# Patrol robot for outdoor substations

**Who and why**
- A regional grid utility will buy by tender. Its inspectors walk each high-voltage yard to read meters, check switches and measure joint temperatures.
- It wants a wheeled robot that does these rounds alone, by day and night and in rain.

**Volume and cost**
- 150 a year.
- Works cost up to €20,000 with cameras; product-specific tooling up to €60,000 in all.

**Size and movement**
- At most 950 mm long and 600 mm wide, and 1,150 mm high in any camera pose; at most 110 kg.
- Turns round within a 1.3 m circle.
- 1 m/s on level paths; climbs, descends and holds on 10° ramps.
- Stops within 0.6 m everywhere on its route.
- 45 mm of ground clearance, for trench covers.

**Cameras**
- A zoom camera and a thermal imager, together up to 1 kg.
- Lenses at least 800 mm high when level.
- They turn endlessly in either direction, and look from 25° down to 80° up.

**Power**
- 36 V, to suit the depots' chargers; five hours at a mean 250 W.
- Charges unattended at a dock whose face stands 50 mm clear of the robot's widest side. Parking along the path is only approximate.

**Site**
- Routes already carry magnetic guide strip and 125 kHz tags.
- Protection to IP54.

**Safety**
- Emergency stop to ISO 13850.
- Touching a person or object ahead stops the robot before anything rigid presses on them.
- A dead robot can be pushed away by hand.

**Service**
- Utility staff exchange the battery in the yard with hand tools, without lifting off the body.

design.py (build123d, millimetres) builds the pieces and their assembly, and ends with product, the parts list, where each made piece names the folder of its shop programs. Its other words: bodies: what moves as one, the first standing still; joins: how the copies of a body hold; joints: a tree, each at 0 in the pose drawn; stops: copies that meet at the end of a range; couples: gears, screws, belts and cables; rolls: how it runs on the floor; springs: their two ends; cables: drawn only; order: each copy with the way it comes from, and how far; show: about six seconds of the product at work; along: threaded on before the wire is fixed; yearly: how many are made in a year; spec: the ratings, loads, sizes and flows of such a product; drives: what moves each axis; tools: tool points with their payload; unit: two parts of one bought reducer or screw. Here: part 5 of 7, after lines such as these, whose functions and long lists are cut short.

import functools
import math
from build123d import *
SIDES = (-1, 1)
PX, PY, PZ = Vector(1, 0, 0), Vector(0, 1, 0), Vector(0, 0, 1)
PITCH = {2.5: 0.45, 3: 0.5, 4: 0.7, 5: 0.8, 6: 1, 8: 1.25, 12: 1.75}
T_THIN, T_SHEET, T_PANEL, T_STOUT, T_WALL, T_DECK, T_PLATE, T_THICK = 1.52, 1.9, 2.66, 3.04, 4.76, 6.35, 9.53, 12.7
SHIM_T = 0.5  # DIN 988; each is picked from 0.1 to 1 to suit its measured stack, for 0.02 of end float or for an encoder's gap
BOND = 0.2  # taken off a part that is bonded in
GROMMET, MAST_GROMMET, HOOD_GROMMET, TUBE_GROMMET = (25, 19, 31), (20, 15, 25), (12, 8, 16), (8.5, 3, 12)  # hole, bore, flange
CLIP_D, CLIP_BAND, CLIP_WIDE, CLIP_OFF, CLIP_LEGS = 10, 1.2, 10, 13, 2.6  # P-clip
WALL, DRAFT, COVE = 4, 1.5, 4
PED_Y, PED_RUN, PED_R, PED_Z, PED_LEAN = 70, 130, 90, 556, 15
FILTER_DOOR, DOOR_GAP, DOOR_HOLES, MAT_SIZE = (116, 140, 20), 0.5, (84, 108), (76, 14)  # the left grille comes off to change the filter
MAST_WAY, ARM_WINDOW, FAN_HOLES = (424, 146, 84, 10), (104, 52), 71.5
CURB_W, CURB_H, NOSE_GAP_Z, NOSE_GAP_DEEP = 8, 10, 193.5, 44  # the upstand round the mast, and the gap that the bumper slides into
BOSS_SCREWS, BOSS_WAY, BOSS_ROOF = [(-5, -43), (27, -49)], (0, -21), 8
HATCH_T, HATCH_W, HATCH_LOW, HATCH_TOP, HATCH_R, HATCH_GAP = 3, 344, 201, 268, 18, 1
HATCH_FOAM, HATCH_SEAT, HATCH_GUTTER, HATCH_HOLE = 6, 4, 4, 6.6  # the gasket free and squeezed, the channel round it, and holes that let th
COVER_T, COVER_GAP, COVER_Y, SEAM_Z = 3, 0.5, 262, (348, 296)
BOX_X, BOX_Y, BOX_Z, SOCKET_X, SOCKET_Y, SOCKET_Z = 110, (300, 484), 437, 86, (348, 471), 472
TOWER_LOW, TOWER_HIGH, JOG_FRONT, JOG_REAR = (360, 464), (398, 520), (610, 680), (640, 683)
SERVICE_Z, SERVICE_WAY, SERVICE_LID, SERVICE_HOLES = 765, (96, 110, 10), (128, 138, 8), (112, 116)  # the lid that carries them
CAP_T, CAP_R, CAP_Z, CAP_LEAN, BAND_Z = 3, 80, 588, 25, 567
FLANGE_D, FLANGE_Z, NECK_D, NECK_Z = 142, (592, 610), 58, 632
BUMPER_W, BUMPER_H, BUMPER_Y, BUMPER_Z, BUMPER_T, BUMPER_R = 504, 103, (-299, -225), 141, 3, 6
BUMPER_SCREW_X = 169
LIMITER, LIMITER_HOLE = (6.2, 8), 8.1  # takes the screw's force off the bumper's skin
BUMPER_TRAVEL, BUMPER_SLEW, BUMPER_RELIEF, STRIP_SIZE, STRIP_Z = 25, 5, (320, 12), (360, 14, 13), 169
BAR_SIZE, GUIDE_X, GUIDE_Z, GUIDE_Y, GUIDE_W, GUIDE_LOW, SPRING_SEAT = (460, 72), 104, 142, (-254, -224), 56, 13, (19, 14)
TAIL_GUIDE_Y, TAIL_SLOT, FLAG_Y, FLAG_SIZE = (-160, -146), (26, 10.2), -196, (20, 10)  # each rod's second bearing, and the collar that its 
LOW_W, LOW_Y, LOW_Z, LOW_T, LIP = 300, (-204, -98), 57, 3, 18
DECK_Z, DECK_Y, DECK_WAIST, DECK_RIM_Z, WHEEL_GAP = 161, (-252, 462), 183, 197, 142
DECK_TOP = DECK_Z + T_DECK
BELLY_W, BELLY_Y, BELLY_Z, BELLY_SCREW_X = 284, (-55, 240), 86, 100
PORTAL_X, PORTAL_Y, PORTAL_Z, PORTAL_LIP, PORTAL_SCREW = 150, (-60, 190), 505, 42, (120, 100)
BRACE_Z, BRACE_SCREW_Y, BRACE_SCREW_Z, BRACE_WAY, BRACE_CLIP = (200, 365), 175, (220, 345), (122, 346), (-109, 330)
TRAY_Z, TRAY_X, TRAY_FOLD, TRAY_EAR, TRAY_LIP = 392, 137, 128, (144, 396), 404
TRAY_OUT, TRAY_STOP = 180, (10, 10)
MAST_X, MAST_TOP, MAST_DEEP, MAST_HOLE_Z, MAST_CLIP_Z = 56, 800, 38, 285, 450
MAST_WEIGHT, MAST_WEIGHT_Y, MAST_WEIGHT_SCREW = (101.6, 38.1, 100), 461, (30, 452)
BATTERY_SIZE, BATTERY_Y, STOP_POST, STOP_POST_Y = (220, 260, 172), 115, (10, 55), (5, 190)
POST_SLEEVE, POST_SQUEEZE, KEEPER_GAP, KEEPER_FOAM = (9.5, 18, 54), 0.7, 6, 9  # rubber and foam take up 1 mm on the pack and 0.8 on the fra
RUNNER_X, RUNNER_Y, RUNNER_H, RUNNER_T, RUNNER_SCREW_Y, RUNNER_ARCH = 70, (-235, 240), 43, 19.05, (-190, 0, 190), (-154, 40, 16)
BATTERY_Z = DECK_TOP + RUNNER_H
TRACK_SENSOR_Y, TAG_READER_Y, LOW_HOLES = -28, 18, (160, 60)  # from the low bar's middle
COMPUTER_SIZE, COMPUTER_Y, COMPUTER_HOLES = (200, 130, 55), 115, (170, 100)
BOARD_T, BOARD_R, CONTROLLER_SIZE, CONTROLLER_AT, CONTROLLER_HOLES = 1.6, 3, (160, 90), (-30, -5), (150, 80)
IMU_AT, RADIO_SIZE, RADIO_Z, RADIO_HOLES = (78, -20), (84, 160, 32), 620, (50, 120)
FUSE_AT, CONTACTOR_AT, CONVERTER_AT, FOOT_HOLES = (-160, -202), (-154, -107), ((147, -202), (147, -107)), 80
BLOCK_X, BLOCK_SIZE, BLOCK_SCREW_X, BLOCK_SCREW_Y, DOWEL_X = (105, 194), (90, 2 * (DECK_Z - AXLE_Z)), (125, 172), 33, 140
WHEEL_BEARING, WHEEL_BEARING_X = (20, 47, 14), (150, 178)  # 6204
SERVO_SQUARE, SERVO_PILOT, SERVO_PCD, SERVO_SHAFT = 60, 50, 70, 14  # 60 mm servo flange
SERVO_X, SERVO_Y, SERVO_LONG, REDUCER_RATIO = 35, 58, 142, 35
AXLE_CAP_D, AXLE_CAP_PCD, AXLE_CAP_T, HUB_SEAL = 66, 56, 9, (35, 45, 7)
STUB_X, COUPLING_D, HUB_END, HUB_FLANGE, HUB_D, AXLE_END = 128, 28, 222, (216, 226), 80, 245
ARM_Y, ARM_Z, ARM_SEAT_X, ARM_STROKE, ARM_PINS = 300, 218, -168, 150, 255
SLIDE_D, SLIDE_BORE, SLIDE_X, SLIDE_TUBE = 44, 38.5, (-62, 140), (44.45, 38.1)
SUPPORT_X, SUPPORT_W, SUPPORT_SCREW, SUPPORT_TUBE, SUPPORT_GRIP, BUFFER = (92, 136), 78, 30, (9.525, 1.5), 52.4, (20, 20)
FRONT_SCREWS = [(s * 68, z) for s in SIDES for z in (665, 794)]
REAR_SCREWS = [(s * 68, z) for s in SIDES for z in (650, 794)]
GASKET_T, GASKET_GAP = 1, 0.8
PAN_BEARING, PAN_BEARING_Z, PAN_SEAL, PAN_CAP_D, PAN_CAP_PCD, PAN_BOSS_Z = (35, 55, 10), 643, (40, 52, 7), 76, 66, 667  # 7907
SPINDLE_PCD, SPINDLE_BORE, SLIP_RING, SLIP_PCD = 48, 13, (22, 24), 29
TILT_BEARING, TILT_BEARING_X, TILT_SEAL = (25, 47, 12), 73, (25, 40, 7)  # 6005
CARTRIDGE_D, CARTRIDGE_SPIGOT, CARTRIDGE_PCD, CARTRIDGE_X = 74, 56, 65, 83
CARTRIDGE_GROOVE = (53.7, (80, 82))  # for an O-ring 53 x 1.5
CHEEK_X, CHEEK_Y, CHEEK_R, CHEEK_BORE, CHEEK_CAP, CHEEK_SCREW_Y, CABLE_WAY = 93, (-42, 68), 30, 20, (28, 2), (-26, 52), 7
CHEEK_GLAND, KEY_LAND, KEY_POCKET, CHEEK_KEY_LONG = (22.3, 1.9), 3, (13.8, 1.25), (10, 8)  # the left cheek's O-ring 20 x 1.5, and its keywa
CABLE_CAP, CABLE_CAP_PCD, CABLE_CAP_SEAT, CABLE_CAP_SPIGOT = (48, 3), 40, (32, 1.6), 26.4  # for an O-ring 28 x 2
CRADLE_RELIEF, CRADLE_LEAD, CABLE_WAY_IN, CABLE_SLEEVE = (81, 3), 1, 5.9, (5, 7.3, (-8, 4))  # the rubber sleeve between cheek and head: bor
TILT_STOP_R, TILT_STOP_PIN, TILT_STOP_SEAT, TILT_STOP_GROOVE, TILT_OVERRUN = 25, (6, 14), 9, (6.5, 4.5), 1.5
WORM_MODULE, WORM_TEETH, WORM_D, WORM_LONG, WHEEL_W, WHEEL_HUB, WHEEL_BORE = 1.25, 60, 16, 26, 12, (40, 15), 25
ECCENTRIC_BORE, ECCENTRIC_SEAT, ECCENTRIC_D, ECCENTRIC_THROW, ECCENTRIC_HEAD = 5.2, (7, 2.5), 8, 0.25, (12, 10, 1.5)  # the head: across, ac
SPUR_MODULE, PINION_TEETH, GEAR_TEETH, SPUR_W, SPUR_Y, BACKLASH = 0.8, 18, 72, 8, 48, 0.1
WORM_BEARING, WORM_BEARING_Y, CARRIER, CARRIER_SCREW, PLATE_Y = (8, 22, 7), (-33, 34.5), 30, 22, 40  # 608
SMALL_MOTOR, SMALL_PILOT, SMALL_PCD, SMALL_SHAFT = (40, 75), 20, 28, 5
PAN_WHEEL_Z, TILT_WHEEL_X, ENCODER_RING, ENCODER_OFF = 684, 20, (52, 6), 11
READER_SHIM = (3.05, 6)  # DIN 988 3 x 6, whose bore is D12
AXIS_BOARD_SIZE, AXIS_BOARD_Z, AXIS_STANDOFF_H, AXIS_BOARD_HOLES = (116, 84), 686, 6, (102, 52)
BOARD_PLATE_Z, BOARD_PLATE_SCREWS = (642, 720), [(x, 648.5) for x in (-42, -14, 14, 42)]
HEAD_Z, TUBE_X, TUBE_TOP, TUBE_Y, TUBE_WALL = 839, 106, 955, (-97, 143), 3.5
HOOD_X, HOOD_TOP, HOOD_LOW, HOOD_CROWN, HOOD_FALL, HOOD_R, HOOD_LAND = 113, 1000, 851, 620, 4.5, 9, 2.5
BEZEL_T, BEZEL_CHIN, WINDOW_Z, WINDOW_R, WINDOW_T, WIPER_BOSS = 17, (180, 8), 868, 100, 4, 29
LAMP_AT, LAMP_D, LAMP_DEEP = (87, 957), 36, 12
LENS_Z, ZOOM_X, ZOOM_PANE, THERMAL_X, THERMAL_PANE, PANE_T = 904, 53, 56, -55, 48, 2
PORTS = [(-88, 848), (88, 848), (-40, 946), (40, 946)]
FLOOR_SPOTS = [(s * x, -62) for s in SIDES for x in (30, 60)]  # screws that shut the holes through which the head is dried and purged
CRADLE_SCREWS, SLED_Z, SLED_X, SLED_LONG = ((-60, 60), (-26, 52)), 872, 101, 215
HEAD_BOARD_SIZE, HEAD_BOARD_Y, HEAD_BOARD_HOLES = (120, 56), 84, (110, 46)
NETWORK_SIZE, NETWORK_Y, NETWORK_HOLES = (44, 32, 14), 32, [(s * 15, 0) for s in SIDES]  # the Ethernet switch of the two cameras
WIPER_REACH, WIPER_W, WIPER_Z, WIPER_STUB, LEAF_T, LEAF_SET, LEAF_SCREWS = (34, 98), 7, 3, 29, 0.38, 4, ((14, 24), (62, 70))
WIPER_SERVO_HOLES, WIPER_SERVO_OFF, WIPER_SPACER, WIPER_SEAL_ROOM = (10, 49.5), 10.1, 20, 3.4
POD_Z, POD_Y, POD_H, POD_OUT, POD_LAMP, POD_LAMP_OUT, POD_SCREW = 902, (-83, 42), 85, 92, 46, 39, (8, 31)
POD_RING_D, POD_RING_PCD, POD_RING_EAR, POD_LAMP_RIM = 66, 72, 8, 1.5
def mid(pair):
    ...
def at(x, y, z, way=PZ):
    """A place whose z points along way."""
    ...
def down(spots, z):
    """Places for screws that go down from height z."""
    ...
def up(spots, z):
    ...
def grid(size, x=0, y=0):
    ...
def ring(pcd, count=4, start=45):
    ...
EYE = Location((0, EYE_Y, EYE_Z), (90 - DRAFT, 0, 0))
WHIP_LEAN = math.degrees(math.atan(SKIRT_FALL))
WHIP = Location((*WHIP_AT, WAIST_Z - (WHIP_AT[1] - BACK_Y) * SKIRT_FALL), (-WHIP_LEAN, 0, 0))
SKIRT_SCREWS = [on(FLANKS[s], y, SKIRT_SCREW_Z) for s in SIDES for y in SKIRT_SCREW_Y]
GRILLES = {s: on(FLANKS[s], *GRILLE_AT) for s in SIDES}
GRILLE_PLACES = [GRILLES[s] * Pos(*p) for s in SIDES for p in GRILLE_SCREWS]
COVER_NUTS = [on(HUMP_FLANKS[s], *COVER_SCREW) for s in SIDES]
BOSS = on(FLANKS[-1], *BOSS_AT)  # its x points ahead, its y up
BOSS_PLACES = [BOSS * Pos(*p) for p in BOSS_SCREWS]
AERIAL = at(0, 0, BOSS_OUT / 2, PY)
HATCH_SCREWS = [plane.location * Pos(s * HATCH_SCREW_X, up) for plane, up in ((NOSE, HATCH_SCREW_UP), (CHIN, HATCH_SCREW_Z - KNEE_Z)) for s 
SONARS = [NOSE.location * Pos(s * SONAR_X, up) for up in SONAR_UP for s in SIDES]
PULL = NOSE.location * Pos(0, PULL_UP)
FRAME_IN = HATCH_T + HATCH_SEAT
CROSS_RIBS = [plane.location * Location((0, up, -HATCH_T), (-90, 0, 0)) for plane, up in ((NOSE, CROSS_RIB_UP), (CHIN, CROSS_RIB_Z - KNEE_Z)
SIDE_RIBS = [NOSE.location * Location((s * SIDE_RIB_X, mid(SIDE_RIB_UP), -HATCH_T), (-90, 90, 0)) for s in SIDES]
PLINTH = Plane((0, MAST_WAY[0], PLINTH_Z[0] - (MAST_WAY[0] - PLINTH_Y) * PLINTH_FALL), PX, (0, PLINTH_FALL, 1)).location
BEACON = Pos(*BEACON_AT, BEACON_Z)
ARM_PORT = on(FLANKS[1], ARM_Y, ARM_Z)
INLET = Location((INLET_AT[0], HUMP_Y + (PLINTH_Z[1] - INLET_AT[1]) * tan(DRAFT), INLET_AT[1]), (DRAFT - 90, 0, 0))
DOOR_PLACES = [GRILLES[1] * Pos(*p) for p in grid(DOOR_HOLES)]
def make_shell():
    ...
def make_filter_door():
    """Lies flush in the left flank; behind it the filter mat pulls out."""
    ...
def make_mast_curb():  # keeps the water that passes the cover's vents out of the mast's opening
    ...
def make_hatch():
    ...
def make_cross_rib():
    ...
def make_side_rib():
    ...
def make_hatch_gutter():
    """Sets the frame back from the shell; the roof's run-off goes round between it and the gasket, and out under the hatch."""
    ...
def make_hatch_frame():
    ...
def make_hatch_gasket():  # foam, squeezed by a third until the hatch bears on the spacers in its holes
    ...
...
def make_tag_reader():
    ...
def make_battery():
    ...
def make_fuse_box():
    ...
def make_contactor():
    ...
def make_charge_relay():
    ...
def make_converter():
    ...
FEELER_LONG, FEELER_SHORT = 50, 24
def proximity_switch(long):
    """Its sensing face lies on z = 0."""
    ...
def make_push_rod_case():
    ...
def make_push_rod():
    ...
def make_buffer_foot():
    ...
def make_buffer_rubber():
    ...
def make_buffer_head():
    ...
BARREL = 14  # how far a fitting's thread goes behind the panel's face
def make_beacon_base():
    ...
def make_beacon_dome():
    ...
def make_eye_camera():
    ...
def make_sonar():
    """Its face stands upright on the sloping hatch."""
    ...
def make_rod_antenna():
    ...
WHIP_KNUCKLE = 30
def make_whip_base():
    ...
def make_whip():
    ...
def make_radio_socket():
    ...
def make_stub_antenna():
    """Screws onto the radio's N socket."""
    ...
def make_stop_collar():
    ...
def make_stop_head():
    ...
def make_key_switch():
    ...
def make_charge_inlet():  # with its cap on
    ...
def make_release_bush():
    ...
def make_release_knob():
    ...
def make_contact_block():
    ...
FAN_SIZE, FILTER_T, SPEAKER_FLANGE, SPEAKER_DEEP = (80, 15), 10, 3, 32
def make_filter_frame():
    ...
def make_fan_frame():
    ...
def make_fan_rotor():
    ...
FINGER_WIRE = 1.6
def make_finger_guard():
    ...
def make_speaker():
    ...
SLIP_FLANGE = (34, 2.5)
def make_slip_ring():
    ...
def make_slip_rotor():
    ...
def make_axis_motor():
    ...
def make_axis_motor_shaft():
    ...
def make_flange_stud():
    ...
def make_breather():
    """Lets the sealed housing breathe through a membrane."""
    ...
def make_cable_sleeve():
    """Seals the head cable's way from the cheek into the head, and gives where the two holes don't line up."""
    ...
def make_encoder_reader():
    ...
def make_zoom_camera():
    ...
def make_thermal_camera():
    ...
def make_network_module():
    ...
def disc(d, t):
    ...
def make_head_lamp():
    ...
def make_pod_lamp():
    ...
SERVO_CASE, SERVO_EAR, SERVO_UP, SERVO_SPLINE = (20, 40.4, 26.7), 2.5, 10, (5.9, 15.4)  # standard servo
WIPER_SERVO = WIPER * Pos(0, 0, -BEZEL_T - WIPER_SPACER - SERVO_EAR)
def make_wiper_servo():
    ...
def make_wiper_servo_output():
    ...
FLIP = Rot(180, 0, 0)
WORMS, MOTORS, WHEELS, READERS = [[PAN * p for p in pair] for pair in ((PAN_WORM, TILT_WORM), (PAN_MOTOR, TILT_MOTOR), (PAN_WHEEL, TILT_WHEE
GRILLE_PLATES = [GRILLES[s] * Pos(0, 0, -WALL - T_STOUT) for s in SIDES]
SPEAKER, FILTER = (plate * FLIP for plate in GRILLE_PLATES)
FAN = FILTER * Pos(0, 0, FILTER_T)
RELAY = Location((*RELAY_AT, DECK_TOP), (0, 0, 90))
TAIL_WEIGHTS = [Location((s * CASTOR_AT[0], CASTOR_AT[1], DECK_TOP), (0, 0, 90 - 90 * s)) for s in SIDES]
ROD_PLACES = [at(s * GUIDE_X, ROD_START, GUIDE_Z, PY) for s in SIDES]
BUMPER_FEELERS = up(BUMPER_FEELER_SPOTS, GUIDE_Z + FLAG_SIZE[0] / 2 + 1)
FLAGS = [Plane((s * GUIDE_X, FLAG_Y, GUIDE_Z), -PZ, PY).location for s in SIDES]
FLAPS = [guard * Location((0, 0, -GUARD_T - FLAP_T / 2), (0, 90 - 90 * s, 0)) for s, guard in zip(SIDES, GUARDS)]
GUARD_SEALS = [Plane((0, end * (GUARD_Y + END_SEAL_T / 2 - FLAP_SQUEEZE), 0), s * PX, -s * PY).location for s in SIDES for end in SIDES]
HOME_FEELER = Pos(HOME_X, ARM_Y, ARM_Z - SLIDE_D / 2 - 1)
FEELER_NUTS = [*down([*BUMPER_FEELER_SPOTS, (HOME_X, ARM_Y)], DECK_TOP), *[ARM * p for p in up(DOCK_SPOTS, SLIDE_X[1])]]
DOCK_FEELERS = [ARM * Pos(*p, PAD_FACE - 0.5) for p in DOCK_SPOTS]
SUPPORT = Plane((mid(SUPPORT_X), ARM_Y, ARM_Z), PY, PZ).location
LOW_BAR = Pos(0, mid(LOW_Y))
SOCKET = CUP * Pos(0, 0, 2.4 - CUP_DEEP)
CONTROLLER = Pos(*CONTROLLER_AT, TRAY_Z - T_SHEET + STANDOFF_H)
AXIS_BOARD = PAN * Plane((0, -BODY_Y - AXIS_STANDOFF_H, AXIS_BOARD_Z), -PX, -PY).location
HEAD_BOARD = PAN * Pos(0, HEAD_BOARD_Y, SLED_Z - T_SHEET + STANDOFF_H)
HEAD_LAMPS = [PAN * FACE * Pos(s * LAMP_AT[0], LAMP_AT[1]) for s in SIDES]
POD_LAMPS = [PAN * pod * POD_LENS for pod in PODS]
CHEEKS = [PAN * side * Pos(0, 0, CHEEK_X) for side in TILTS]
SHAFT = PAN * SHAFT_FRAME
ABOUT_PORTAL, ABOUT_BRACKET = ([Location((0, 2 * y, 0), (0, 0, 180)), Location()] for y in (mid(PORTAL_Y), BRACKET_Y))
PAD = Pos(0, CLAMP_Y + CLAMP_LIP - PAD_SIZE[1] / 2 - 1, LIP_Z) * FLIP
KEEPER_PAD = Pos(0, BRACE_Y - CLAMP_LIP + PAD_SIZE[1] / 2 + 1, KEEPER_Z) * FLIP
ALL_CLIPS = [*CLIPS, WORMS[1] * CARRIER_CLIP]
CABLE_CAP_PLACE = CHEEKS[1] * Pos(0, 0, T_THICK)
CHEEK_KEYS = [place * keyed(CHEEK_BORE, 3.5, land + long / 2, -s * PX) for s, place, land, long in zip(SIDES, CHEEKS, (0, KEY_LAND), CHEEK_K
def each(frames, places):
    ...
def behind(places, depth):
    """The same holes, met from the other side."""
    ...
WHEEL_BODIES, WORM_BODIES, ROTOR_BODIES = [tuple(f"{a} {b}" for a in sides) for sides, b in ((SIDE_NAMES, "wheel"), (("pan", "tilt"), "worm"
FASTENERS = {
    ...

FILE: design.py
    "Tray screw": ("ISO4762 M4x10", "chassis", TRAY_SCREWS),
    "Tray stop screw": ("ISO4762 M5x20", "chassis", [TRAY_STOP_PLACE * Pos(0, 0, TRAY_STOP[1])]),
    "Controller standoff": ("STANDOFF M3x8", "chassis", down(CONTROLLER_SPOTS, TRAY_Z - T_SHEET)),
    "Controller screw": ("ISO4762 M3x6", "chassis", each([CONTROLLER], down(grid(CONTROLLER_HOLES), BOARD_T))),
    "Computer screw": ("ISO7380 M4x8", "chassis", up(COMPUTER_SPOTS + IMU_SPOTS, TRAY_Z - T_SHEET)),
    "Bracket screw": ("ISO4762 M6x12", "chassis", down(BRACKET_SPOTS, DECK_TOP + T_WALL)),
    "Mast screw": ("ISO4762 M6x16", "chassis", BRACKET_BOLTS),
    "Mast nut": ("ISO10511 M6", "chassis", behind(BRACKET_BOLTS, T_WALL + T_STOUT)),
    "Tower plate screw": ("ISO7380 M5x8", "chassis", TOWER_PLATE_SCREWS),
    "Clip screw": ("ISO7380 M4x12", "chassis", each(CLIPS[:2], [Pos(0, 0, CLIP_LEGS)])),
    "Clip nut": ("ISO10511 M4", "chassis", behind(CLIPS[:2], T_STOUT)),
    "Radio screw": ("ISO10642 M4x10", "chassis", RADIO_SCREWS),
    "Skirt screw": ("ISO7380 M5x10", "chassis", SKIRT_SCREWS),
    "Grille nut": ("CLINCH M4", "chassis", behind(GRILLE_PLACES, WALL + T_STOUT)),
    "Grille screw": ("ISO7380 M4x10", "chassis", GRILLE_PLACES),
    "Door nut": ("CLINCH M4", "chassis", behind(DOOR_PLACES, WALL + T_STOUT)),
    "Door screw": ("ISO7380 M4x10", "chassis", DOOR_PLACES),
    "Speaker screw": ("ISO10642 M3x12", "chassis", each(GRILLE_PLATES[:1], down(grid((FAN_HOLES, FAN_HOLES)), T_STOUT))),
    "Speaker nut": ("ISO10511 M3", "chassis", each([SPEAKER], down(grid((FAN_HOLES, FAN_HOLES)), SPEAKER_FLANGE))),
    "Fan screw": ("ISO10642 M3x35", "chassis", each(GRILLE_PLATES[1:], down(grid((FAN_HOLES, FAN_HOLES)), T_STOUT))),
    "Fan nut": ("ISO10511 M3", "chassis", each([FAN], down(grid((FAN_HOLES, FAN_HOLES)), FAN_SIZE[1] + FINGER_WIRE))),
    "Boss screw": ("TAPPING 3.9x16", "chassis", behind(BOSS_PLACES, WALL)),
    "Hatch nut": ("CLINCH M5", "chassis", behind(HATCH_SCREWS, FRAME_IN + T_SHEET)),
    "Hatch screw": ("ISO7380 M5x12", "chassis", HATCH_SCREWS),
    "Cover screw": ("ISO7380 M5x16", "chassis", each(COVER_NUTS, [Pos(0, 0, COVER_GAP + COVER_T)])),
    "Tower screw": ("ISO7380 M5x10", "chassis", TOWER_SCREWS),
    "Tower lid screw": ("ISO7380 M5x16", "chassis", each([SERVICE_FACE], down(grid(SERVICE_HOLES), 0))),
    "Slip ring screw": ("ISO4762 M2.5x6", "chassis", each([PAN], up(ring(SLIP_PCD, 3, 90), SPINDLE_Z - SLIP_FLANGE[1]))),
    "Spindle screw": ("ISO4762 M5x20", "chassis", each([PAN], up(ring(SPINDLE_PCD), FLANGE_Z[0] + 3))),
    "Flange nut": ("ISO10511 M8", "chassis", down(COLLAR_SPOTS, FLANGE_Z[1])),
    "Pan cap screw": ("ISO4762 M3x10", "pan", each([PAN], up(PAN_CAP_SPOTS, PAN_CAP_Z + 4))),
    "Carrier screw": ("ISO10642 M4x16", "pan", each([PAN], PLATE_PLACES[0][0] + PLATE_PLACES[1][0])),
    "Axis motor screw": ("ISO10642 M3x10", "pan", each([PAN], PLATE_PLACES[0][1] + PLATE_PLACES[1][1])),
    "Reader screw": ("ISO4762 M3x12", "pan", each([PAN], PLATE_PLACES[0][2] + PLATE_PLACES[1][2])),
    "Gear plate screw": ("ISO7380 M5x20", "pan", each(each([PAN], PLATE_MOUNTS), [Pos(0, 0, T_DECK + ECCENTRIC_HEAD[2])])),
    "Gear set screw": ("ISO4026 M3x5", WORM_BODIES, each(WORMS, [at(WORM_BEARING[0] / 2 + 4.5, 0, WORM_END - SPUR_HUB_LONG / 2, PX)])),
    "Pinion set screw": ("ISO4026 M3x4", ROTOR_BODIES, each(MOTORS, [at(SMALL_SHAFT / 2 + 3.5, 0, WORM_END - SPUR_HUB_LONG / 2, PX)])),
    "Short clip screw": ("ISO7380 M4x8", ("chassis", "pan"), each(ALL_CLIPS[2:], [Pos(0, 0, CLIP_LEGS)])),
    "Cartridge O-ring": ("ORING 53x1.5", "pan", each(each([PAN], TILTS), [Pos(0, 0, mid(CARTRIDGE_GROOVE[1]))])),
    "Cartridge screw": ("ISO4762 M3x12", "pan", each(each([PAN], TILTS), down(ring(CARTRIDGE_PCD), CHEEK_X - 4.5))),
    "Tilt stop pin": ("ISO2338 {}x{}".format(*TILT_STOP_PIN), "tilt", each(CHEEKS[:1], up([(0, -TILT_STOP_R)], TILT_STOP_SEAT))),
    "Grease screw": ("ISO10642 M4x8", "pan", each([PAN], GREASE_HOLES)),
    "Board plate screw": ("ISO10642 M3x10", "pan", each([PAN * BOARD_PLATE], down(BOARD_PLATE_SCREWS, T_PANEL))),
    "Axis standoff": (f"STANDOFF M3x{AXIS_STANDOFF_H}", "pan", each([PAN * BOARD_PLATE], down(AXIS_BOARD_SPOTS, 0))),
    "Axis board screw": ("ISO4762 M3x6", "pan", each([AXIS_BOARD], down(grid(AXIS_BOARD_HOLES), BOARD_T))),
    "Lid screw": ("ISO4762 M4x16", "pan", each([PAN * LIDS[-1]], down(FRONT_SCREWS, COVER_SEAT)) + each([PAN * LIDS[1]], down(REAR_SCREWS, COVER_SEAT))),
    "Cheek set screw": ("ISO4026 M5x16", "tilt", [place * at(-s * CHEEK_SET_X, 0, T_THICK / 2, -s * PX) for s, place in zip(SIDES, CHEEKS)]),
    "Weight screw": ("ISO4762 M4x12", "tilt", each(CHEEKS[1:], down(WEIGHT_SPOTS, T_THICK - WEIGHT_SUNK))),
    "Cheek O-ring": ("ORING 20x1.5", "tilt", [CHEEKS[1] * Pos(0, 0, CHEEK_GLAND[1] / 2)]),
    "Cap O-ring": ("ORING 28x2", "tilt", [CABLE_CAP_PLACE * Pos(0, 0, -CABLE_CAP_SEAT[1] / 2)]),
    "Cable cap screw": ("ISO7380 M3x8", "tilt", each([CABLE_CAP_PLACE], down(ring(CABLE_CAP_PCD), CABLE_CAP[1]))),
    "Cheek screw": ("ISO10642 M4x20", "tilt", each([PAN], CHEEK_SCREWS)),
    "Bonding screw": ("ISO7380 M4x6", "tilt", [CHEEKS[0] * BONDING]),
    "Cradle screw": ("ISO10642 M6x16", "tilt", each([PAN], up(CRADLE_SPOTS, CRADLE_Z + CRADLE_RELIEF[1]))),
    "Floor screw": ("ISO7380 M5x8", "tilt", each([PAN], up(FLOOR_SPOTS, HEAD_Z))),
    "Bezel screw": ("ISO4762 M4x20", "tilt", each([PAN * FACE], down(PORTS, -WINDOW_T - 4.5))),
    "Rear cap screw": ("ISO7380 M4x20", "tilt", each([PAN * BACK], down(PORTS, T_PLATE))),
    "Sled screw": ("ISO4762 M4x10", "tilt", each([PAN * FACE], up(SLED_SCREWS, -BEZEL_T - T_SHEET))),
    "Camera screw": ("ISO7380 M4x8", "tilt", each([PAN], up(CAMERA_SPOTS + NETWORK_SPOTS, SLED_Z - T_SHEET))),
    "Head standoff": ("STANDOFF M3x8", "tilt", each([PAN], down(HEAD_BOARD_SPOTS, SLED_Z - T_SHEET))),
    "Head board screw": ("ISO4762 M3x6", "tilt", each([HEAD_BOARD], down(grid(HEAD_BOARD_HOLES), BOARD_T))),
    "Wiper servo screw": ("ISO4762 M3x30", "tilt", each([PAN * FACE], up(SERVO_SPOTS, -BEZEL_T - WIPER_SPACER - SERVO_EAR))),
    "Wiper O-ring": ("ORING 6x2.5", "tilt", [PAN * WIPER * Pos(0, 0, WIPER_SEAL_ROOM / 2 - BEZEL_T)]),
    "Spline set screw": ("ISO4026 M2.5x3", "wiper", [PAN * WIPER * at(SERVO_SPLINE[0] / 2 + 3, 0, SPLINE_SCREW_Z, PX)]),
    "Wiper set screw": ("ISO4026 M3x6", "wiper", [PAN * WIPER * at(0, 8.5, WIPER_Z + T_DECK / 2, PY)]),
    "Leaf screw": ("ISO7380 M3x5", "wiper", each([PAN * WIPER], LEAF_PLACES[0] + LEAF_PLACES[1])),
    "Pod screw": ("ISO7380 M4x10", "tilt", each(each([PAN], PODS), up(POD_SPOTS, -T_SHEET))),
    "Pod ring screw": ("ISO4762 M3x8", "tilt", each(POD_LAMPS, down(POD_RING_SPOTS, POD_LAMP_RIM + T_STOUT))),
    "Hood screw": ("ISO7380 M4x10", "tilt", each([PAN], HOOD_PLACES)),
}


def fitted(name):
    designation, _, places = FASTENERS[name]
    return placed(standard(designation), places)


def placed(piece, places, within=Location()):
    return [place * within * piece for place in places]


def nuts(d, af, high, places, depth):
    return placed(panel_nut(d, af, high), behind(places, depth))


if __name__ == "__main__":
    assembly = Compound(children=[
        make_deck(),  # Deck-1
        make_shell(),  # Shell-1
        make_hatch(),  # Hatch-1
        make_hatch_frame(),  # Hatch frame-1
        make_hatch_gasket(),  # Hatch gasket-1
        make_hatch_gutter(),  # Hatch gutter-1
        *placed(make_cross_rib(), CROSS_RIBS),  # Cross rib
        *placed(make_side_rib(), SIDE_RIBS),  # Side rib
        *placed(sleeve(5.3, 10, HATCH_SEAT), HATCH_SCREWS, Pos(0, 0, -FRAME_IN)),  # Hatch spacer
        PULL * make_hatch_pull(),  # Hatch pull-1
        *placed(make_grille_plate(), GRILLE_PLATES),  # Grille plate
        *placed(make_guard_rim(), GUARDS),  # Guard rim
        *placed(make_wheel_guard(), GUARDS),  # Wheel guard
        *placed(make_guard_flap(), FLAPS),  # Guard flap
        *placed(make_guard_seal(), GUARD_SEALS),  # Guard seal
        GRILLES[1] * make_filter_door(),  # Filter door-1
        BOSS * make_antenna_boss(),  # Antenna boss-1
        make_rear_cover(),  # Rear cover-1
        make_tower(),  # Tower-1

        SERVICE_FACE * make_tower_lid(),  # Tower lid-1
        SERVICE * Pos(0, 0, (GASKET_GAP - GASKET_T) / 2) * make_tower_gasket(),  # Tower gasket-1
        Pos(0, mid(TOWER_LOW), SOCKET_Z) * make_tower_tape(),  # Tower tape-1
        PLINTH * make_mast_curb(),  # Mast curb-1
        ARM_PORT * make_arm_shroud(),  # Arm shroud-1
        CUP * make_connector_cup(),  # Connector cup-1
        make_pedestal_seal(),  # Pedestal seal-1
        make_pedestal_cap(),  # Pedestal cap-1
        make_pedestal_tail(),  # Pedestal tail-1
        PAN * Pos(0, 0, CAP_Z - 1) * make_collar_washer(),  # Collar washer-1
        PAN * Pos(0, 0, PED_Z) * make_collar_curb(),  # Collar curb-1
        PAN * Pos(0, 0, PED_Z + CURB_H) * make_collar_boot(),  # Collar boot-1
        Pos(0, mid(BELLY_Y)) * make_belly_pan(),  # Belly pan-1
        LOW_BAR * make_low_bar(),  # Low bar-1
        *placed(make_portal_wall(), ABOUT_PORTAL),  # Portal wall
        make_portal_roof(),  # Portal roof-1
        make_portal_brace(),  # Portal brace-1
        *placed(make_tray_rail(), ABOUT_PORTAL),  # Tray rail
        make_tray(),  # Tray-1
        TRAY_STOP_PLACE * sleeve(5.3, *TRAY_STOP),  # Tray stop-1
        make_mast(),  # Mast-1
        *placed(make_mast_bracket(), ABOUT_BRACKET),  # Mast bracket
        make_tower_plate(),  # Tower plate-1
        PAN * Pos(0, 0, PORTAL_Z) * make_collar(),  # Collar-1
        *placed(make_battery_runner(), [Pos(s * RUNNER_X, 0, DECK_TOP) for s in SIDES]),  # Battery runner
        *placed(make_tail_weight(), TAIL_WEIGHTS),  # Tail weight
        Pos(0, MAST_WEIGHT_Y, DECK_TOP) * make_mast_weight(),  # Mast weight-1
        Pos(0, BATTERY_Y, BATTERY_Z) * make_battery(),  # Battery-1
        make_battery_clamp(),  # Battery clamp-1
        Pos(0, 0, DECK_Z) * make_splash_strip(),  # Splash strip-1
        PAD * make_battery_pad(),  # Battery pad-1
        KEEPER_PAD * make_keeper_pad(),  # Keeper pad-1
        *placed(sleeve(5.3, *STOP_POST), down(POST_SPOTS, DECK_TOP)),  # Battery post
        *placed(sleeve(*POST_SLEEVE), down(POST_SPOTS, DECK_TOP)),  # Post sleeve
        *placed(make_wheel_driver(), DRIVERS),  # Wheel driver
        Pos(0, COMPUTER_Y, TRAY_Z) * make_computer(),  # Computer-1
        Pos(*IMU_AT, TRAY_Z) * make_imu(),  # Inertial unit-1
        CONTROLLER * make_controller_board(),  # Controller board-1
        *placed(grommet(GROMMET, T_DECK), down(DECK_WAYS, DECK_TOP)),  # Deck grommet
        *placed(grommet(MAST_GROMMET, T_STOUT), [at(0, MAST_Y, MAST_HOLE_Z, -PY), at(BRACE_WAY[0], BRACE_Y, BRACE_WAY[1], -PY)]),  # Frame grommet
        *placed(make_p_clip(), ALL_CLIPS),  # Cable clip
        Plane((0, MAST_Y + T_STOUT, RADIO_Z), -PX, PY).location * make_radio(),  # Radio-1
        Pos(*FUSE_AT, DECK_TOP) * make_fuse_box(),  # Fuse box-1
        Pos(*CONTACTOR_AT, DECK_TOP) * make_contactor(),  # Contactor-1
        RELAY * make_charge_relay(),  # Charge relay-1
        Pos(*CONVERTER_AT[0], DECK_TOP) * make_converter(),  # Converter 24 V-1
        Pos(*CONVERTER_AT[1], DECK_TOP) * make_converter(),  # Converter 12 V-1
        LOW_BAR * Pos(0, TRACK_SENSOR_Y, LOW_Z + LOW_T) * make_track_sensor(),  # Track sensor-1
        LOW_BAR * Pos(0, TAG_READER_Y, LOW_Z + LOW_T) * make_tag_reader(),  # Tag reader-1
        BEACON * make_beacon_base(),  # Beacon base-1
        BEACON * make_beacon_dome(),  # Beacon dome-1
        *nuts(22, 27, 5, [BEACON], WALL),  # Beacon nut
        EYE * make_eye_camera(),  # Driving camera-1
        *nuts(19, 24, 4, [EYE], WALL),  # Driving camera nut
        *placed(make_sonar(), SONARS),  # Sonar
        *nuts(18, 22, 5, SONARS, HATCH_T),  # Sonar nut
        BOSS * AERIAL * make_rod_antenna(),  # Rod antenna-1
        *nuts(8, 13, 4, [BOSS * AERIAL], BOSS_ROOF),  # Rod antenna nut
        WHIP * make_whip_base(),  # Whip base-1
        WHIP * Location((0, 0, WHIP_KNUCKLE), (WHIP_LEAN, 0, 0)) * make_whip(),  # Whip-1
        *nuts(10, 14, 4, [WHIP], WALL),  # Whip nut
        SOCKET * make_radio_socket(),  # Radio socket-1
        *nuts(16, 19, 3, [SOCKET], 2.4),  # Radio socket nut
        SOCKET * make_stub_antenna(),  # Stub antenna-1
        *placed(make_stop_collar(), STOPS),  # Stop collar
        *placed(make_stop_head(), STOPS),  # Stop head
        *placed(make_contact_block(), STOPS),  # Stop contacts
        KEY_SWITCH * make_key_switch(),  # Key switch-1
        KEY_SWITCH * make_contact_block(),  # Key switch contacts-1
        INLET * make_charge_inlet(),  # Charge inlet-1
        *nuts(22, 27, 5, [INLET], WALL),  # Charge inlet nut
        RELEASE * make_release_bush(),  # Release bush-1
        RELEASE * make_release_knob(),  # Release knob-1
        *nuts(10, 14, 4, [RELEASE], T_THIN),  # Release nut
        SPEAKER * make_speaker(),  # Speaker-1
        FILTER * make_filter_frame(),  # Filter frame-1
        FAN * disc(*MAT_SIZE),  # Filter mat-1
        FAN * make_fan_frame(),  # Fan frame-1
        FAN * make_fan_rotor(),  # Fan rotor-1
        FAN * Pos(0, 0, FAN_SIZE[1]) * make_finger_guard(),  # Finger guard-1
        *placed(rivet_nut(COVER_GAP), COVER_NUTS),  # Cover nut
        *placed(rivet_nut(GASKET_GAP), SERVICE_NUTS),  # Tower lid nut
        *placed(make_axle_block(), AXLES, Pos(0, 0, BLOCK_X[0])),  # Axle block
        *placed(make_axle_cap(), AXLES, Pos(0, 0, BLOCK_X[1])),  # Axle cap
        *placed(sleeve(37, WHEEL_BEARING[1], SHIM_T), AXLES, Pos(0, 0, WHEEL_BEARING_X[1] + WHEEL_BEARING[2])),  # Axle shim
        *placed(lip_seal(*HUB_SEAL), AXLES, Pos(0, 0, BLOCK_X[1] + AXLE_CAP_T) * FLIP),  # Hub seal
        *placed(outer_ring(*WHEEL_BEARING), each(AXLES, [Pos(0, 0, x) for x in WHEEL_BEARING_X])),  # Wheel bearing outer ring
        *placed(inner_ring(*WHEEL_BEARING), each(AXLES, [Pos(0, 0, x) for x in WHEEL_BEARING_X])),  # Wheel bearing inner ring
        *placed(make_axle(), AXLES),  # Axle
        *placed(make_coupling(), AXLES, Pos(0, 0, COUPLING_X)),  # Coupling
        *placed(parallel_key(5, 5, 20), AXLES, keyed(SERVO_SHAFT, 3, AXLE_KEYS[0][4])),  # Coupling key
        *placed(parallel_key(5, 5, 16), AXLES, keyed(SERVO_SHAFT, 3, REDUCER_KEY_X)),  # Reducer key
        *placed(parallel_key(6, 6, 20), AXLES, keyed(WHEEL_BEARING[0], 3.5, AXLE_KEYS[1][4])),  # Hub key
        *placed(make_hub(), AXLES),  # Hub
        *placed(sleeve(13, 30, 6), AXLES, Pos(0, 0, HUB_END)),  # Axle washer
        *placed(make_rim(), AXLES, Pos(0, 0, RIM_X)),  # Rim
        *placed(make_rim_ring(), AXLES, Pos(0, 0, RIM_X)),  # Rim ring
        *placed(make_tyre(), AXLES, Pos(0, 0, RIM_X)),  # Tyre
        *placed(make_reducer_case(), REDUCERS),  # Reducer case
        *placed(make_reducer_output(), AXLES),  # Reducer output
        *placed(make_reducer_input(), SERVOS),  # Reducer input
        *placed(make_wheel_motor(), SERVOS),  # Wheel motor
        *placed(make_wheel_motor_shaft(), SERVOS),  # Wheel motor shaft
        *placed(parallel_key(5, 5, 20), SERVOS, keyed(SERVO_SHAFT, 3, MOTOR_KEY_Z, -PX)),  # Motor key
        *placed(make_castor_pad(), CASTORS),  # Castor pad
        *placed(make_castor_plate(), CASTORS),  # Castor plate
        *placed(make_castor_fork(), CASTORS),  # Castor fork
        *placed(make_castor_wheel(), CASTORS, CASTOR_AXLE),  # Castor wheel
        *placed(make_castor_cap(), each(CASTORS, [CASTOR_AXLE * side * Pos(0, 0, CASTOR_HUB / 2 + CASTOR_SHEET) for side in (Location(), FLIP)])),  # Castor cap
        BUMPER * make_bumper(),  # Bumper-1
        *placed(sleeve(*LIMITER, BUMPER_T), [BUMPER * Pos(s * BUMPER_SCREW_X, 0, BUMPER_DEEP - BUMPER_T) for s in SIDES]),  # Bumper sleeve
        BUMPER * Pos(0, 0, BUMPER_DEEP - BUMPER_T) * make_bumper_bar(),  # Bumper bar-1
        *placed(make_bumper_rod(), ROD_PLACES),  # Bumper rod
        Plane((0, ROD_START, STRIP_Z), PX, PY).location * make_bumper_strip(),  # Bumper strip-1
        *placed(make_bumper_spring(), ROD_PLACES),  # Bumper spring
        *placed(make_bumper_guide(), [Pos(s * GUIDE_X, GUIDE_Y[0], GUIDE_Z) for s in SIDES]),  # Bumper guide
        *placed(make_tail_guide(), [Pos(s * GUIDE_X, TAIL_GUIDE_Y[0], GUIDE_Z) for s in SIDES]),  # Tail guide
        *placed(make_rod_collar(), FLAGS),  # Rod collar
        *placed(make_guide_sleeve(), down(GUIDE_SPOTS, GUIDE_Z - GUIDE_LOW)),  # Guide sleeve
        *placed(proximity_switch(FEELER_SHORT), BUMPER_FEELERS),  # Bumper switch
        Pos(ARM_SEAT_X, ARM_Y, DECK_TOP) * make_arm_seat(),  # Arm seat-1
        ARM * Pos(0, 0, ARM_SEAT_X) * make_push_rod_case(),  # Push rod case-1
        ARM * Pos(0, 0, ARM_SEAT_X) * make_push_rod(),  # Push rod-1
        ARM * make_arm_tube(),  # Arm tube-1
        ARM * make_arm_plug(),  # Arm plug-1
        ARM * at(ARM_PIN_LONG + 0.5 - SLIDE_D / 2, 0, ARM_PIN_X, -PX) * make_arm_pin(),  # Arm pin-1
        *placed(make_blade(), each([ARM], BLADES)),  # Blade
        *placed(proximity_switch(FEELER_SHORT), DOCK_FEELERS),  # Dock switch
        HOME_FEELER * proximity_switch(FEELER_LONG),  # Home switch-1
        *placed(panel_nut(8, 12, 3), FEELER_NUTS),  # Switch nut
        SUPPORT * FLIP * make_arm_saddle(),  # Arm saddle-1
        SUPPORT * make_arm_clamp(),  # Arm clamp-1
        *placed(make_support_sleeve(), down(BUFFER_SPOTS, DECK_TOP + BUFFER[1])),  # Support sleeve
        ARM * keyed(SLIDE_D, ARM_KEY_DEEP, ARM_KEY_X) * parallel_key(6, 6, ARM_KEY_LONG),  # Arm key-1
        *placed(make_buffer_foot(), down(BUFFER_SPOTS, DECK_TOP)),  # Buffer foot
        *placed(make_buffer_rubber(), down(BUFFER_SPOTS, DECK_TOP)),  # Buffer rubber
        *placed(make_buffer_head(), down(BUFFER_SPOTS, DECK_TOP)),  # Buffer head
        PAN * Pos(0, 0, FLANGE_Z[0]) * make_pan_flange(),  # Pan flange-1
        *placed(make_flange_stud(), down(COLLAR_SPOTS, FLANGE_Z[0])),  # Flange stud
        PAN * make_spindle(),  # Spindle-1
        PAN * Pos(0, 0, SPINDLE_Z) * make_slip_ring(),  # Slip ring-1
        PAN * Pos(0, 0, SPINDLE_Z) * make_slip_rotor(),  # Slip ring rotor-1
        PAN * Pos(0, 0, NUT_Z) * make_spindle_nut(),  # Spindle nut-1
        PAN * make_pan_housing(),  # Pan housing-1
        PAN * Pos(0, 0, PAN_CAP_Z) * make_pan_cap(),  # Pan cap-1
        PAN * Pos(0, 0, PAN_CAP_Z) * lip_seal(*PAN_SEAL),  # Pan seal-1
        *placed(outer_ring(*PAN_BEARING), [PAN * Pos(0, 0, PAN_BEARING_Z + k * PAN_BEARING[2]) for k in (0, 1)]),  # Pan bearing outer ring
        *placed(inner_ring(*PAN_BEARING), [PAN * Pos(0, 0, PAN_BEARING_Z + k * PAN_BEARING[2]) for k in (0, 1)]),  # Pan bearing inner ring
        PAN * LIDS[-1] * make_front_lid(),  # Front lid-1
        PAN * LIDS[1] * make_rear_lid(),  # Rear lid-1
        PAN * LIDS[-1] * make_front_gasket(),  # Front gasket-1
        PAN * LIDS[1] * make_rear_gasket(),  # Rear gasket-1
        AXIS_BOARD * make_axis_board(),  # Axis board-1
        PAN * BOARD_PLATE * make_board_plate(),  # Board plate-1
        PAN * make_pan_gear_plate(),  # Pan gear plate-1
        PAN * make_tilt_gear_plate(),  # Tilt gear plate-1
        *placed(make_mesh_eccentric(), each([PAN], PLATE_MOUNTS)),  # Mesh eccentric
        *placed(make_worm_wheel(), WHEELS),  # Worm wheel
        *placed(parallel_key(8, 7, 20), [PAN * keyed(WHEEL_BORE, 4, PAN_KEY_Z), SHAFT * keyed(WHEEL_BORE, 4, TILT_KEY_X, PX)]),  # Wheel key
        *placed(sleeve(WHEEL_HUB[0] + BOND / 4, *ENCODER_RING), WHEELS, Pos(0, 0, -ENCODER_OFF - ENCODER_RING[1] / 2)),  # Encoder ring
        *placed(make_encoder_reader(), READERS, Pos(0, 0, -SHIM_T)),  # Encoder reader
        *placed(sleeve(*READER_SHIM, SHIM_T), behind(FASTENERS["Reader screw"][2], T_DECK)),  # Reader shim
        *placed(make_worm(), WORMS),  # Worm
        *placed(make_worm_carrier(), WORMS),  # Worm carrier
        *placed(sleeve(16, WORM_BEARING[1], SHIM_T), WORMS, Pos(0, 0, WORM_SEAT_END)),  # Worm shim
        *placed(outer_ring(*WORM_BEARING), each(WORMS, [Pos(0, 0, y) for y in WORM_BEARING_Y])),  # Worm bearing outer ring
        *placed(inner_ring(*WORM_BEARING), each(WORMS, [Pos(0, 0, y) for y in WORM_BEARING_Y])),  # Worm bearing inner ring
        *placed(make_gear(), WORMS, Pos(0, 0, SPUR_Y)),  # Gear
        *placed(make_pinion(), MOTORS, Pos(0, 0, SPUR_Y)),  # Pinion
        *placed(make_axis_motor(), MOTORS, Pos(0, 0, PLATE_Y)),  # Axis motor
        *placed(make_axis_motor_shaft(), MOTORS, Pos(0, 0, PLATE_Y)),  # Axis motor shaft
        SHAFT * make_tilt_shaft(),  # Tilt shaft-1
        SHAFT * Pos(0, 0, TILT_WHEEL_X + WHEEL_LONG) * sleeve(WHEEL_BORE, 35, SHIM_T),  # Tilt shim-1
        SHAFT * Pos(0, 0, TILT_WHEEL_X + WHEEL_LONG + SHIM_T) * make_tilt_sleeve(),  # Tilt sleeve-1
        *placed(make_cartridge(), each([PAN], TILTS)),  # Cartridge
        *placed(outer_ring(*TILT_BEARING), each([PAN], TILTS), Pos(0, 0, TILT_BEARING_X)),  # Tilt bearing outer ring
        *placed(inner_ring(*TILT_BEARING), each([PAN], TILTS), Pos(0, 0, TILT_BEARING_X)),  # Tilt bearing inner ring
        *placed(lip_seal(*TILT_SEAL), CHEEKS, Pos(0, 0, -1) * FLIP),  # Tilt seal
        CHEEKS[0] * make_right_cheek(),  # Right cheek-1
        CHEEKS[1] * make_left_cheek(),  # Left cheek-1
        CHEEK_KEYS[0] * parallel_key(6, 6, CHEEK_KEY_LONG[0], "AB"),  # Right cheek key-1
        CHEEK_KEYS[1] * parallel_key(6, 6, CHEEK_KEY_LONG[1], "AB"),  # Left cheek key-1
        CHEEKS[0] * Pos(0, 0, T_THICK) * make_cheek_cap(),  # Cheek cap-1
        CABLE_CAP_PLACE * make_cable_cap(),  # Cable cap-1
        CABLE_CAP_PLACE * Pos(0, 0, CABLE_CAP[1]) * make_breather(),  # Breather-1
        CHEEKS[1] * make_counterweight(),  # Counterweight-1
        PAN * Pos(CABLE_X, 0, HEAD_Z) * make_cable_sleeve(),  # Cable sleeve-1
        PAN * Pos(0, 0, CRADLE_Z) * make_cradle(),  # Cradle-1
        PAN * make_head_tube(),  # Head tube-1
        PAN * make_hood(),  # Hood-1
        PAN * FACE * make_bezel(),  # Bezel-1
        PAN * FACE * make_window_plate(),  # Window plate-1
        PAN * BACK * make_rear_cap(),  # Rear cap-1
        *placed(make_head_gasket(), [PAN * FACE * Pos(0, 0, -BEZEL_T), PAN * BACK], Pos(0, 0, -(GASKET_T + GASKET_GAP) / 2)),  # Head gasket
        PAN * make_sled(),  # Sled-1
        HEAD_BOARD * make_head_board(),  # Head board-1

        PAN * Pos(ZOOM_X, BEZEL_Y, SLED_Z) * make_zoom_camera(),  # Zoom camera-1
        PAN * Pos(THERMAL_X, BEZEL_Y, SLED_Z) * make_thermal_camera(),  # Thermal camera-1
        PAN * Pos(0, NETWORK_Y, SLED_Z) * make_network_module(),  # Network module-1
        PAN * FACE * Pos(ZOOM_X, LENS_Z) * disc(ZOOM_PANE, PANE_T),  # Glass pane-1
        PAN * FACE * Pos(THERMAL_X, LENS_Z) * disc(THERMAL_PANE, PANE_T),  # Germanium pane-1
        *placed(make_head_lamp(), HEAD_LAMPS),  # Head lamp
        *placed(disc(LAMP_D - 8 - BOND / 2, 2), HEAD_LAMPS),  # Head lamp lens
        *placed(make_pod(), each([PAN], PODS)),  # Pod
        *placed(grommet(HOOD_GROMMET, T_SHEET), each([PAN], PODS), Pos(*POD_WAY)),  # Hood grommet
        *placed(grommet(TUBE_GROMMET, TUBE_WALL), each([PAN], PODS), Pos(*POD_WAY, TUBE_X - HOOD_X)),  # Tube grommet
        *placed(make_pod_lamp(), POD_LAMPS),  # Pod lamp
        *placed(disc(POD_LAMP - 4 - BOND / 2, 3), POD_LAMPS, Pos(0, 0, POD_LAMP_RIM)),  # Pod lamp lens
        *placed(make_pod_ring(), each([PAN], PODS), POD_FACE),  # Pod ring
        PAN * WIPER_SERVO * make_wiper_servo(),  # Wiper servo-1
        PAN * WIPER_SERVO * make_wiper_servo_output(),  # Wiper servo output-1
        *placed(sleeve(3.2, 6, WIPER_SPACER), each([PAN * FACE], up(SERVO_SPOTS, -BEZEL_T))),  # Wiper spacer
        PAN * WIPER * make_wiper_bush(),  # Wiper bush-1
        PAN * WIPER * make_wiper_shaft(),  # Wiper shaft-1
        PAN * WIPER * make_wiper_arm(),  # Wiper arm-1
        PAN * WIPER * make_wiper_leaf(),  # Wiper leaf-1
        PAN * WIPER * make_wiper_holder(),  # Wiper holder-1
        PAN * WIPER * make_wiper_blade(),  # Wiper blade-1
        *fitted("Coupling set screw"),  # Coupling set screw
        *fitted("Input set screw"),  # Input set screw
        *fitted("Axle cap screw"),  # Axle cap screw
        *fitted("Reducer screw"),  # Reducer screw
        *fitted("Wheel motor screw"),  # Wheel motor screw
        *fitted("Axle nut"),  # Axle nut
        *fitted("Rim screw"),  # Rim screw
        *fitted("Rim ring screw"),  # Rim ring screw
        *fitted("Block dowel"),  # Block dowel
        *placed(make_diamond_pin(), DIAMOND_PINS),  # Diamond pin
        *fitted("Block screw"),  # Block screw
        *fitted("Portal block screw"),  # Portal block screw
        *fitted("Portal screw"),  # Portal screw
        *fitted("Portal nut"),  # Portal nut
        *fitted("Brace nut"),  # Brace nut
        *fitted("Brace screw"),  # Brace screw
        *fitted("Rail screw"),  # Rail screw
        *fitted("Roof screw"),  # Roof screw
        *fitted("Runner screw"),  # Runner screw
        *fitted("Castor screw"),  # Castor screw
        *fitted("Castor nut"),  # Castor nut
        *fitted("Mast weight screw"),  # Mast weight screw
        *fitted("Pan screw"),  # Pan screw
        *fitted("Low bar screw"),  # Low bar screw
        *fitted("Floor sensor screw"),  # Floor sensor screw
        *fitted("Guide washer"),  # Guide washer
        *fitted("Guide screw"),  # Guide screw
        *fitted("Rod screw"),  # Rod screw
        *fitted("Rod clip"),  # Rod clip
        *fitted("Collar set screw"),  # Collar set screw
        *fitted("Bumper screw"),  # Bumper screw
        *fitted("Clamp washer"),  # Clamp washer
        *fitted("Clamp screw"),  # Clamp screw
        *fitted("Post screw"),  # Post screw
        *fitted("Unit screw"),  # Unit screw
        *fitted("Seat screw"),  # Seat screw
        *fitted("Push rod screw"),  # Push rod screw
        *fitted("Support washer"),  # Support washer
        *fitted("Support screw"),  # Support screw
        *fitted("Blade screw"),  # Blade screw
        *fitted("Nylon grip screw"),  # Nylon grip screw
        *fitted("Driver screw"),  # Driver screw
        *fitted("Collar screw"),  # Collar screw
        *fitted("Tray screw"),  # Tray screw
        *fitted("Tray stop screw"),  # Tray stop screw
        *fitted("Controller standoff"),  # Controller standoff
        *fitted("Controller screw"),  # Controller screw
        *fitted("Computer screw"),  # Computer screw
        *fitted("Bracket screw"),  # Bracket screw
        *fitted("Mast screw"),  # Mast screw
        *fitted("Mast nut"),  # Mast nut
        *fitted("Tower plate screw"),  # Tower plate screw
        *fitted("Clip screw"),  # Clip screw
        *fitted("Clip nut"),  # Clip nut
        *fitted("Radio screw"),  # Radio screw
        *fitted("Skirt screw"),  # Skirt screw
        *fitted("Grille nut"),  # Grille nut
        *fitted("Grille screw"),  # Grille screw
        *fitted("Door nut"),  # Door nut
        *fitted("Door screw"),  # Door screw
        *fitted("Speaker screw"),  # Speaker screw
        *fitted("Speaker nut"),  # Speaker nut
        *fitted("Fan screw"),  # Fan screw
        *fitted("Fan nut"),  # Fan nut
        *fitted("Boss screw"),  # Boss screw
        *fitted("Hatch nut"),  # Hatch nut
        *fitted("Hatch screw"),  # Hatch screw
        *fitted("Cover screw"),  # Cover screw
        *fitted("Tower screw"),  # Tower screw
        *fitted("Tower lid screw"),  # Tower lid screw
        *fitted("Slip ring screw"),  # Slip ring screw
        *fitted("Spindle screw"),  # Spindle screw
        *fitted("Flange nut"),  # Flange nut
        *fitted("Pan cap screw"),  # Pan cap screw
        *fitted("Carrier screw"),  # Carrier screw
        *fitted("Axis motor screw"),  # Axis motor screw
        *fitted("Reader screw"),  # Reader screw
        *fitted("Gear plate screw"),  # Gear plate screw
        *fitted("Gear set screw"),  # Gear set screw
        *fitted("Pinion set screw"),  # Pinion set screw
        *fitted("Short clip screw"),  # Short clip screw
        *fitted("Cartridge O-ring"),  # Cartridge O-ring
        *fitted("Cartridge screw"),  # Cartridge screw
        *fitted("Tilt stop pin"),  # Tilt stop pin
        *fitted("Board plate screw"),  # Board plate screw
        *fitted("Axis standoff"),  # Axis standoff
        *fitted("Axis board screw"),  # Axis board screw
        *fitted("Lid screw"),  # Lid screw
        *fitted("Cheek set screw"),  # Cheek set screw
        *fitted("Weight screw"),  # Weight screw
        *fitted("Cheek O-ring"),  # Cheek O-ring
        *fitted("Cap O-ring"),  # Cap O-ring
        *fitted("Cable cap screw"),  # Cable cap screw
        *fitted("Cheek screw"),  # Cheek screw
        *fitted("Bonding screw"),  # Bonding screw
        *fitted("Grease screw"),  # Grease screw
        *fitted("Cradle screw"),  # Cradle screw
        *fitted("Floor screw"),  # Floor screw
        *fitted("Bezel screw"),  # Bezel screw
        *fitted("Rear cap screw"),  # Rear cap screw
        *fitted("Sled screw"),  # Sled screw
        *fitted("Camera screw"),  # Camera screw
        *fitted("Head standoff"),  # Head standoff
        *fitted("Head board screw"),  # Head board screw
        *fitted("Wiper servo screw"),  # Wiper servo screw
        *fitted("Wiper O-ring"),  # Wiper O-ring
        *fitted("Spline set screw"),  # Spline set screw
        *fitted("Wiper set screw"),  # Wiper set screw
        *fitted("Leaf screw"),  # Leaf screw
        *fitted("Pod screw"),  # Pod screw
        *fitted("Pod ring screw"),  # Pod ring screw
        *fitted("Hood screw"),  # Hood screw
    ])


# ---------------------------------------------------------------- pieces

WHITE, PAINT, BLACK, STEEL, ALU, RUBBER = "#f1f0ea plastic", "#ecebe4 paint", "black plastic", "bright steel", "aluminium", "black rubber"
SHEET, BAR, CASTING = "aluminium 5052-H32", "aluminium 6061-T6", "aluminium A356"
MADE = {
    "Shell": ("ASA", WHITE), "Hatch": ("ASA", WHITE), "Hatch pull": ("ASA", WHITE), "Antenna boss": ("ASA", WHITE), "Rear cover": ("ASA", WHITE),
    "Connector cup": ("ASA", WHITE), "Pedestal cap": ("ASA", WHITE), "Bumper": ("ASA", WHITE), "Tower": ("HDPE", WHITE),
    "Pedestal seal": ("rubber EPDM", "#b5162b rubber"), "Hatch gasket": ("foam", "grey foam"), "Collar washer": ("foam", "grey foam"),
    "Bumper strip": ("rubber EPDM", RUBBER), "Tower gasket": ("rubber EPDM", RUBBER), "Castor pad": ("rubber NR", RUBBER), "Front gasket": ("rubber EPDM", RUBBER), "Rear gasket": ("rubber EPDM", RUBBER),
    "Head gasket": ("rubber EPDM", RUBBER), "Wiper blade": ("rubber EPDM", RUBBER),
    "Deck": (SHEET, ALU), "Hatch frame": (SHEET, ALU), "Grille plate": (SHEET, "black paint"), "Belly pan": (SHEET, "black paint"), "Portal wall": (SHEET, ALU), "Portal roof": (SHEET, ALU),
    "Tray": (SHEET, ALU), "Mast": (SHEET, ALU), "Battery clamp": (SHEET, ALU), "Rim ring": (SHEET, PAINT), "Bumper bar": (SHEET, ALU), "Sled": (SHEET, ALU),
    "Hood": (SHEET, PAINT), "Rear cap": (SHEET, PAINT), "Blade": ("copper", "silver"),
    "Collar": (BAR, ALU), "Axle block": (BAR, ALU), "Axle cap": (BAR, ALU), "Hub": ("steel C45", "zinc steel"), "Rim": (BAR, PAINT), "Axle": ("steel C45", STEEL), "Coupling": ("steel C45", STEEL),
    "Bumper rod": ("stainless steel 303", "stainless steel"), "Bumper spring": ("stainless steel 304", "stainless steel"), "Bumper guide": ("acetal (POM)", BLACK),
    "Arm seat": (BAR, ALU), "Arm tube": (BAR, ALU), "Arm plug": ("acetal (POM)", BLACK), "Arm saddle": ("acetal (POM)", BLACK), "Arm clamp": ("acetal (POM)", BLACK),
    "Pan flange": (BAR, PAINT), "Spindle": ("stainless steel 303", "stainless steel"), "Pan housing": (CASTING, PAINT), "Front lid": (CASTING, PAINT), "Rear lid": (CASTING, PAINT),
    "Pan cap": (BAR, ALU), "Cartridge": (BAR, PAINT), "Pan gear plate": (BAR, ALU), "Tilt gear plate": (BAR, ALU), "Worm carrier": (BAR, ALU),
    "Worm": ("alloy steel 42CrMo4", STEEL), "Gear": ("brass C360", "brass"), "Pinion": ("steel C45", STEEL),
    "Tilt shaft": ("stainless steel 303", "stainless steel"), "Tilt sleeve": (BAR, ALU), "Right cheek": (BAR, PAINT), "Left cheek": (BAR, PAINT), "Cheek cap": (BAR, PAINT), "Cradle": (BAR, PAINT),
    "Head tube": ("aluminium 6063-T6", PAINT), "Bezel": (BAR, PAINT), "Window plate": (BAR, "#15181f paint"), "Pod": (CASTING, PAINT),
    "Wiper bush": ("phosphor bronze", "bronze"), "Wiper shaft": ("stainless steel 303", "stainless steel"), "Wiper arm": (BAR, ALU),
    "Controller board": ("FR4", "green"), "Axis board": ("FR4", "green"), "Head board": ("FR4", "green"),
    "Portal brace": (SHEET, ALU), "Tray rail": (BAR, ALU), "Mast bracket": (SHEET, ALU), "Tower plate": (SHEET, ALU), "Battery pad": ("foam", "grey foam"),
    "Guard rim": ("ASA", BLACK), "Wheel guard": ("ASA", BLACK), "Guide sleeve": (BAR, ALU), "Support sleeve": (BAR, ALU), "Counterweight": ("mild steel S235", PAINT), "Cable cap": (BAR, PAINT),
    "Low bar": ("ASA", WHITE), "Tower lid": ("ASA", WHITE), "Mast curb": ("ASA", WHITE), "Arm shroud": ("ASA", WHITE), "Battery runner": ("acetal (POM)", BLACK), "Tail weight": ("mild steel S235", "black paint"),
    "Wiper leaf": ("stainless spring steel 301", "stainless steel"), "Wiper holder": (BAR, ALU), "Pedestal tail": ("ASA", WHITE), "Splash strip": ("foam", "grey foam"),
    "Filter door": ("ASA", WHITE), "Cross rib": ("ASA", WHITE), "Side rib": ("ASA", WHITE), "Hatch gutter": ("ASA", WHITE), "Collar curb": ("ASA", WHITE), "Collar boot": ("rubber EPDM", RUBBER),
    "Guard flap": ("rubber EPDM", RUBBER), "Keeper pad": ("foam", "grey foam"), "Guard seal": ("foam", "grey foam"), "Mast weight": ("mild steel S235", "black paint"), "Tail guide": ("acetal (POM)", BLACK),
    "Mesh eccentric": ("stainless steel 303", "stainless steel"), "Board plate": (SHEET, ALU), "Pod ring": (SHEET, PAINT),
}


def thread(male, d, pitch, start, end):
    return {"male": male, "d": d, "pitch": pitch, "from": list(start), "to": list(end)}


def stud(d, pitch, long=BARREL):
    return [thread(True, d, pitch, (0, 0, 0), (0, 0, -long))]


def tapped(places, d, depth, pitch=None):
    return [thread(False, d, pitch or PITCH[d], p.position, (p * Pos(0, 0, -depth)).position) for p in places]


def bought(name, material, finish, grams, threads=None):
    return {"bought": name, "material": material, "finish": finish, "grams": grams, **({"threads": threads} if threads else {})}


def bought_nut(d, pitch, high, material, finish, grams):
    return bought(f"panel nut M{d}x{pitch}", material, finish, grams, tapped(up([(0, 0)], 0), d, high, pitch))


def bought_key(size, grams, form="A"):
    return bought(f"parallel key DIN6885 {form} {size}, steel C45", "steel C45", STEEL, grams)


def bought_grommet(size, panel, grams):
    return bought(f"{'push-in' if panel > 2 else 'rubber'} grommet for a {size[0]} mm hole, {size[0]} x {size[1]}, {panel} mm panel", "rubber EPDM", RUBBER, grams) | {"flexible": True}


def bought_seal(size, grams):
    return bought("rotary shaft seal {} x {} x {}, type A, nbr".format(*size), "rubber NBR", RUBBER, grams)


REDUCER = f"right-angle planetary reducer, 60 mm frame, {REDUCER_RATIO}:1, 40 N m"
